Laboratory glassblowers build condensers, gas inlets and adapters that have to plug into standard flasks. They need a straight glass tube with a standard ground cone at one end and a plain end that they can cut back and fuse to their own apparatus. Chemists also use the tube as it comes, as a short air condenser or an extension on a flask.

The cone is greased and pushed in by hand, held with the laboratory's own joint clip, and taken apart for washing. Vapour, liquid or powder passes through the tube, so nothing may lodge inside. It often hangs from the side neck of a light flask, so it must not be heavy.

The maker is a scientific glassworks that works at the lathe. It buys its glass as standard tubing and melts none itself.

| Need | Target or limit |
|---|---|
| Yearly volume | 20,000 |
| Mating socket | NS 29/32, ISO 383: 29.2 mm at the mouth, taper 1 in 10 on diameter, 32 mm long; ground face Ra 1 µm at most |
| Apparatus tube to be fused on | 26 mm outside, 2.0 mm wall, expansion 3.3 × 10⁻⁶ per K |
| Joint clip | Size 29, passes round a 26 mm tube and bears behind the 29.2 mm end of the joint |
| Overall length | 150 mm at most |
| Plain length behind the joint | 80 mm at least; the flame stays 30 mm from the ground face |
| Clear bore | 19 mm at least, end to end |
| Mass | 50 g at most |
| Pressure | Full vacuum to 0.1 bar over, clipped |
| Temperature | −80 to 300 °C |
| Cleaning | Water, ethanol, acetone, bleach, autoclave at 121 °C |

The designer's answer:

**What the joint and the flame ask for**

Two neighbours fix much of this tube. The socket sets the cone: 29.2 mm at the wide end, 1 in 10 on diameter, 32 mm long, so 26.0 mm at the small end. The apparatus tube sets the plain end: 26 mm outside with a 2.0 mm wall. What remains open is how to get from one to the other, what the inside does, how the tip ends, and how long the whole is.

The largest load is vacuum. Air presses the cone home with 0.1 N/mm² × π/4 × 29.2² = 67 N. A shallow wedge multiplies that. With a 10 N hand push and no help from friction, the contact force is about 77 / 0.05 = 1,540 N. At 0.1 bar over, the joint is pushed apart with 6.7 N.

**A glass that can be fused to the customer's tube**

The seal to the apparatus decides the glass. Ordinary soda-lime expands by about 9 × 10⁻⁶ per K against the neighbour's 3.3. Over 500 K of cooling, with the glass fully restrained, the mismatch gives 5.7 × 10⁻⁶ × 500 × 64,000 = 180 MPa, and the seal cracks. Fused silica, at about 0.5 × 10⁻⁶, misses on the other side. I take borosilicate glass 3.3, which matches the neighbour. It also stands the solvents, bleach, autoclave and temperature range.

**Flaring up or necking down**

The cone is wider than the shank, so some of the tube has to change diameter. One way is to start with tube of about 30 mm and draw the shank down to 26. That means reworking 91 mm of shank and holding its diameter and wall by hand skill, just where the customer needs a true tube. Another way is to fuse a ready-made cone to a shank, which adds a second piece and a seam beside the joint.

I start from 26 × 2.0 tube and shape the last 39 mm of the finished length. The shank stays as drawn and matches the apparatus tube by itself. The price is that glass must be gathered into the cone. The finished piece holds 22.0 cm³, and grinding stock of 0.3 mm a side adds about 0.8 cm³. At 1.508 cm² of tube section, that takes a blank of about 151 mm.

**A straight bore behind the ground face**

The bore could follow the taper, with an even wall of about 2 mm along the cone. That tube would weigh 44 g and cool evenly. But its bore would open to about 25 mm under the shoulder and close to 22 mm again at the tip. Lying level, it would hold a pool up to 1.5 mm deep, which drains only when the cone end is tilted down by more than 3°.

Nothing may lodge inside, so the bore runs straight at 22 mm from end to end. The wall is 3.6 mm at the wide end of the cone and 2.0 mm at the small end. The price is 2.0 cm³ more glass to gather, and a thick end that cools more slowly and takes in more strain. The clear bore would allow a tip wall of up to 3.5 mm, but anything above 2.0 would narrow the bore there and add weight.

**A shoulder for the clip and the gauge**

The clip needs something to bear on, and the step available is 1.6 mm a side. A square step gives the best stop but puts a sharp corner in the glass at the root. A very gentle flare, say of radius 50, takes 12.5 mm of length and reaches the cone at only about 15° to the axis, which is a poor stop.

A radius of 12 mm leaves the shank without an edge, rises over 6.0 mm and arrives at about 30°. It meets the ground face in a distinct edge, which the inspector reads against the ring gauge. Through the shoulder the wall grows from 2.0 to 3.6 mm.

**A tip that can meet the socket's lip**

If the taper ran to the very end, it would finish in a ground edge that chips on the socket. I add 1 mm beyond the 32 mm ground length and bevel it at about 44° to the axis, starting from 13.0 mm in radius. A 1 mm radius blends it into the end face, and the edge of the bore is rounded to 0.6. The full ground length is kept. The small end enters with 1.6 mm of room a side, and the faces close after 33 mm of travel.

The other end gets 0.9 mm rounds on both edges, just under half the wall, and no bead, so it slides through a clamp.

**How long**

The cone, bevel, shoulder and 80 mm of plain tube add up to about 120 mm. At the 150 mm limit the tube would weigh 49 + 20 × 0.34 = 56 g, which is too heavy. I choose 130 mm. That leaves 90 mm of plain shank between the rim and the shoulder, so a chipped end can be cut off and 80 mm still remains. With the flame 30 mm from the ground face, the outer 67 mm can be used for cutting and fusing.

**From tube to finished cone**

The only bought item is the tubing. At 20,000 a year an automatic glass lathe is worth setting up, and no press mould is needed.

1. The tube is scored and cracked to length.
2. The turning end is heated, gathered and shaped between outside rollers and an inside mandrel. The mandrel is straight, so it holds the bore at 22 mm and leaves through the tip.
3. Both rims are fire-polished on the same lathe.
4. The piece is annealed at about 560 °C. This follows all hot work and comes before grinding, so that the taper doesn't move afterwards. Cooling is set for the thick end with its grinding stock, 3.6 + 0.3 = 3.9 mm, at about (2.0 / 3.9)² = 0.26 of the rate that the shank alone would stand.
5. A fine wet diamond wheel grinds the taper only, to Ra 1 µm at most. The bevel stays glossy.
6. A ring gauge checks the taper and a strain viewer checks the anneal. An error of 0.1 mm in diameter moves the seat by 1 mm, so the gauge matters more than the ruler.

There is nothing to assemble. The tube is washed, dried and packed. The customer fuses on the apparatus if wanted, then greases, seats, twists and clips the joint.

**Check against the brief**

- **Socket:** met in size, at 29.2 mm, 1 in 10 and 32 mm. Roughness is specified at Ra 1 µm and is to be tested on ground pieces.
- **Apparatus tube:** met; same section and same expansion.
- **Clip:** the step from 26 to 29.2 mm is there. Its hold on a 30° slope is to be tested.
- **Overall length:** met, 130 mm.
- **Plain length:** met, 90 mm.
- **Clear bore:** met, 22 mm from end to end.
- **Nothing lodging inside:** met for liquid, with the tube upright or level, as the straight bore has no hollow to hold a pool. Powder is to be tested.
- **Mass:** met as drawn, 22.0 cm³ × 2.23 g/cm³ = 49 g. That leaves only 1 g for tubing with a thick wall, and 0.07 mm more wall along the shank uses it up. Before release, the tubing has to be ordered to a closer wall tolerance than that, or the shank shortened at 0.34 g per mm. Pieces from the thickest tubing are to be weighed.
- **Vacuum, strength:** met. The wedge presses on 2,780 mm² of taper with 1,540 / 2,780 = 0.55 MPa, which gives 0.55 × 13.0 / 2.0 = 3.6 MPa of compression at the small end, where the taper's wall is thinnest. In the shank, air alone gives 0.1 × 13.0 / 2.0 = 0.65 MPa. Borosilicate glass 3.3 is allowed about 100 MPa in compression.
- **Vacuum, leakage:** to be tested with grease.
- **0.1 bar over:** met for the wall, at under 0.1 MPa of tension against about 7 MPa allowed. Holding the joint depends on the clip, so that is to be tested.
- **Temperature:** met for the glass, whose strain point is about 510 °C. The customer's grease or a plastic clip may set a lower limit, and sudden changes are to be tested.
- **Cleaning:** met by the choice of glass.
- **Taking apart:** not shown after vacuum. If friction bore none of the load, the pull is about 1,540 × 0.05 + 2.8 + 0.5 = 80 N, so freeing the joint by hand, with a twist first, is to be tested.
- **Volume:** not shown yet. The cycle time of one automatic lathe line has to be worked out against 20,000 a year; its rate is to be tested.

The main weak spot is holding under pressure. I assume friction of 0.1 and a grease shear of 1 kPa. A straight 10 N push, with the weight, then leaves a contact force of 10.5 / (0.05 + 0.1) = 70 N, and a pull-out force of about 70 × 0.05 + 2.8 for grease + 0.5 for weight = 6.8 N. That is about the push at 0.1 bar, so after a straight push there is no margin without the clip. Twisting under the same push raises the pull-out force to about 13.7 N.

Laid on a bench, the tube rests on its rim and on the edge of the ground face, and it can roll. This stays open: a flat or a bead would get in the way of the clamp or the fusing, so the buyer has to be asked whether a rack or tray will do. Hydrofluoric acid and hot strong alkali attack the glass.

design.py (build123d, millimetres) builds the pieces and their assembly, and ends with product, the parts list, where each made piece names the folder of its shop programs. Its other words: bodies: what moves as one, the first standing still; order: each copy with the way it comes from, and how far; stands: false if it is held, hung or bolted down; tube: a soft hose that may be pinched shut; yearly: how many are made in a year; spec: the ratings, loads, sizes and flows of such a product.

FILE: design.py
from math import atan, cos, pi, sin, sqrt

from build123d import *


LENGTH = 130
SHANK_D = 26  # stock tube 26 x 2, DIN 12249 form B
WALL = 2  # of the shank; the cone is thicker, as the bore runs straight
CONE_D = 29.2  # NS 29/32 cone, ISO 383 and DIN 12242
CONE_L = 32  # ground length, up to the bevel
TAPER = 1 / 10  # on the diameter
CONE_RA = 1  # micrometres at most on the ground taper, ISO 383
SHOULDER_R = 12  # flare from the shank up to the cone
BEVEL_L = 1  # lead-in at the tip, tooled hot and left glossy
BEVEL_H = 0.9
NOSE_R = 1  # fire-polished blend from the bevel into the end face
RIM_R = 0.9  # fire-polished end of the shank
TIP_R = 0.6  # fire-polished edge of the bore at the tip

SHANK_R = SHANK_D / 2
BORE_R = SHANK_R - WALL
CONE_R = CONE_D / 2
CONE_Z = LENGTH - BEVEL_L - CONE_L
FLARE_Z = CONE_Z - sqrt(SHOULDER_R**2 - (SHOULDER_R - CONE_R + SHANK_R) ** 2)


def cone_r(z):
    """Radius of the ground taper at z from the shank's end."""
    return CONE_R - (z - CONE_Z) * TAPER / 2


# Corners of the wall, as (r, z)
FLARE_START = (SHANK_R, FLARE_Z)
CONE_START = (CONE_R, CONE_Z)
CONE_END = (cone_r(LENGTH - BEVEL_L), LENGTH - BEVEL_L)
BEVEL_END = (cone_r(LENGTH) - BEVEL_H, LENGTH)
BORE_TIP = (BORE_R, LENGTH)
BLENDS = [(BORE_TIP, TIP_R), (BEVEL_END, NOSE_R)]


def make_cone_tube():
    """Shank, flared shoulder and ground cone in one piece, along z from the shank's end."""
    with BuildPart() as tube:
        with BuildSketch(Plane.XZ) as wall:
            with BuildLine():
                Polyline(BORE_TIP, (BORE_R, 0), (SHANK_R, 0), FLARE_START)
                RadiusArc(FLARE_START, CONE_START, SHOULDER_R)
                Polyline(CONE_START, CONE_END, BEVEL_END, BORE_TIP)
            make_face()
            fillet(wall.vertices().group_by(Axis.Y)[0], RIM_R)
            for corner, radius in BLENDS:
                fillet(wall.vertices().sort_by_distance(corner)[0], radius)
        revolve(axis=Axis.Z)
    return tube.part


if __name__ == "__main__":
    assembly = Compound(children=[
        Location((0, 0, CONE_R), (0, 90, 0)) * make_cone_tube(),  # Cone tube-1
    ])

TUBE = "Cone tube-1"
MID_SHANK = [CONE_Z / 2, 0, CONE_R]
NEAR_SHOULDER = [CONE_Z - 20, 0, CONE_R]
STROKE = BEVEL_L + CONE_L  # from the tip at the socket's mouth to the seat

# Upright greased joint, in N and mm; the hand keeps its push on while it twists
WEIGHT = 0.48
PUSH = 10  # assumed
FRICTION = 0.1  # greased ground glass, assumed
GREASE_SHEAR = 0.001  # N/mm2, assumed
HALF_ANGLE = atan(TAPER / 2)
MEAN_R = cone_r(CONE_Z + CONE_L / 2)
DRAG = GREASE_SHEAR * 2 * pi * MEAN_R * CONE_L  # of the full grease film
SEATED = (PUSH + WEIGHT) / (sin(HALF_ANGLE) + FRICTION * cos(HALF_ANGLE))  # contact force after a straight push
WEDGED = (PUSH + WEIGHT) / sin(HALF_ANGLE)  # contact force while turning, when friction bears none of the push
BREAKAWAY = round((FRICTION * SEATED + DRAG) * MEAN_R)
TURNING = round((FRICTION * WEDGED + DRAG) * MEAN_R)
PULL = round(WEDGED * (FRICTION * cos(HALF_ANGLE) - sin(HALF_ANGLE)) + DRAG + WEIGHT, 1)

product = {
    "name": "Glass tube with ground cone NS 29/32",
    "yearly": 20000,
    "pieces": {"Cone tube": {"folder": "cone_tube", "material": "borosilicate glass 3.3",
                             "finish": f"clear glass, taper ground matt to Ra {CONE_RA} um"}},
    "bodies": {"tube": [TUBE]},
    "order": [{"put": [TUBE]}],
    "stands": False,  # in use held by hand, clamp or socket; laid down, it rests on rim and shoulder and can roll
    "spec": {
        "size": [LENGTH, CONE_D, CONE_D],
        "grams": 49,
        "mates": [[TUBE, "NS 29/32 cone"]],
        "wetted": [TUBE],
        "meets": ["water", "ethanol", "acetone", "bleach", "autoclave"],
        "range_c": [-80, 300],
        "flows": [{"of": "water", "bar": 0.1, "in": [2, 0, CONE_R], "out": [LENGTH - 2, 0, CONE_R], "bore": 21.5}],
        "loads": [
            {"in": TUBE, "bar": 0.1},  # with the user's clip on the joint
            {"in": TUBE, "bar": -1},  # full vacuum
        ],
        "acts": [
            {"act": "lift", "mate": "bench", "from": 0, "to": 100, "grip": TUBE, "at": MID_SHANK,
             "by": ["weight"], "curve": [[0, WEIGHT], [100, WEIGHT]], "source": "worked"},
            {"act": "ground joint seat", "mate": "NS 29/32 socket", "from": 0, "to": STROKE, "grip": TUBE, "at": NEAR_SHOULDER,
             "hold": "socket", "by": ["grease", "taper in the socket"],
             "curve": [[0, -WEIGHT], [STROKE - 2, -WEIGHT], [STROKE - 0.5, round(DRAG - WEIGHT, 1)], [STROKE, PUSH]], "source": "worked"},
            {"act": "twist to spread the grease", "mate": "NS 29/32 socket", "from": 0, "to": 90, "grip": TUBE, "at": NEAR_SHOULDER,
             "hold": "socket", "by": ["grease", "taper in the socket"],
             "curve": [[0, 0], [1, BREAKAWAY], [5, TURNING], [90, TURNING]], "source": "worked"},
            {"act": "ground joint pull", "mate": "NS 29/32 socket", "from": STROKE, "to": 0, "grip": TUBE, "at": NEAR_SHOULDER,
             "hold": "socket", "by": ["grease", "taper in the socket"],
             "curve": [[STROKE, PULL], [STROKE - 0.5, round(DRAG + WEIGHT, 1)], [STROKE - 2, WEIGHT], [0, WEIGHT]], "source": "worked"},
        ],
    },
}
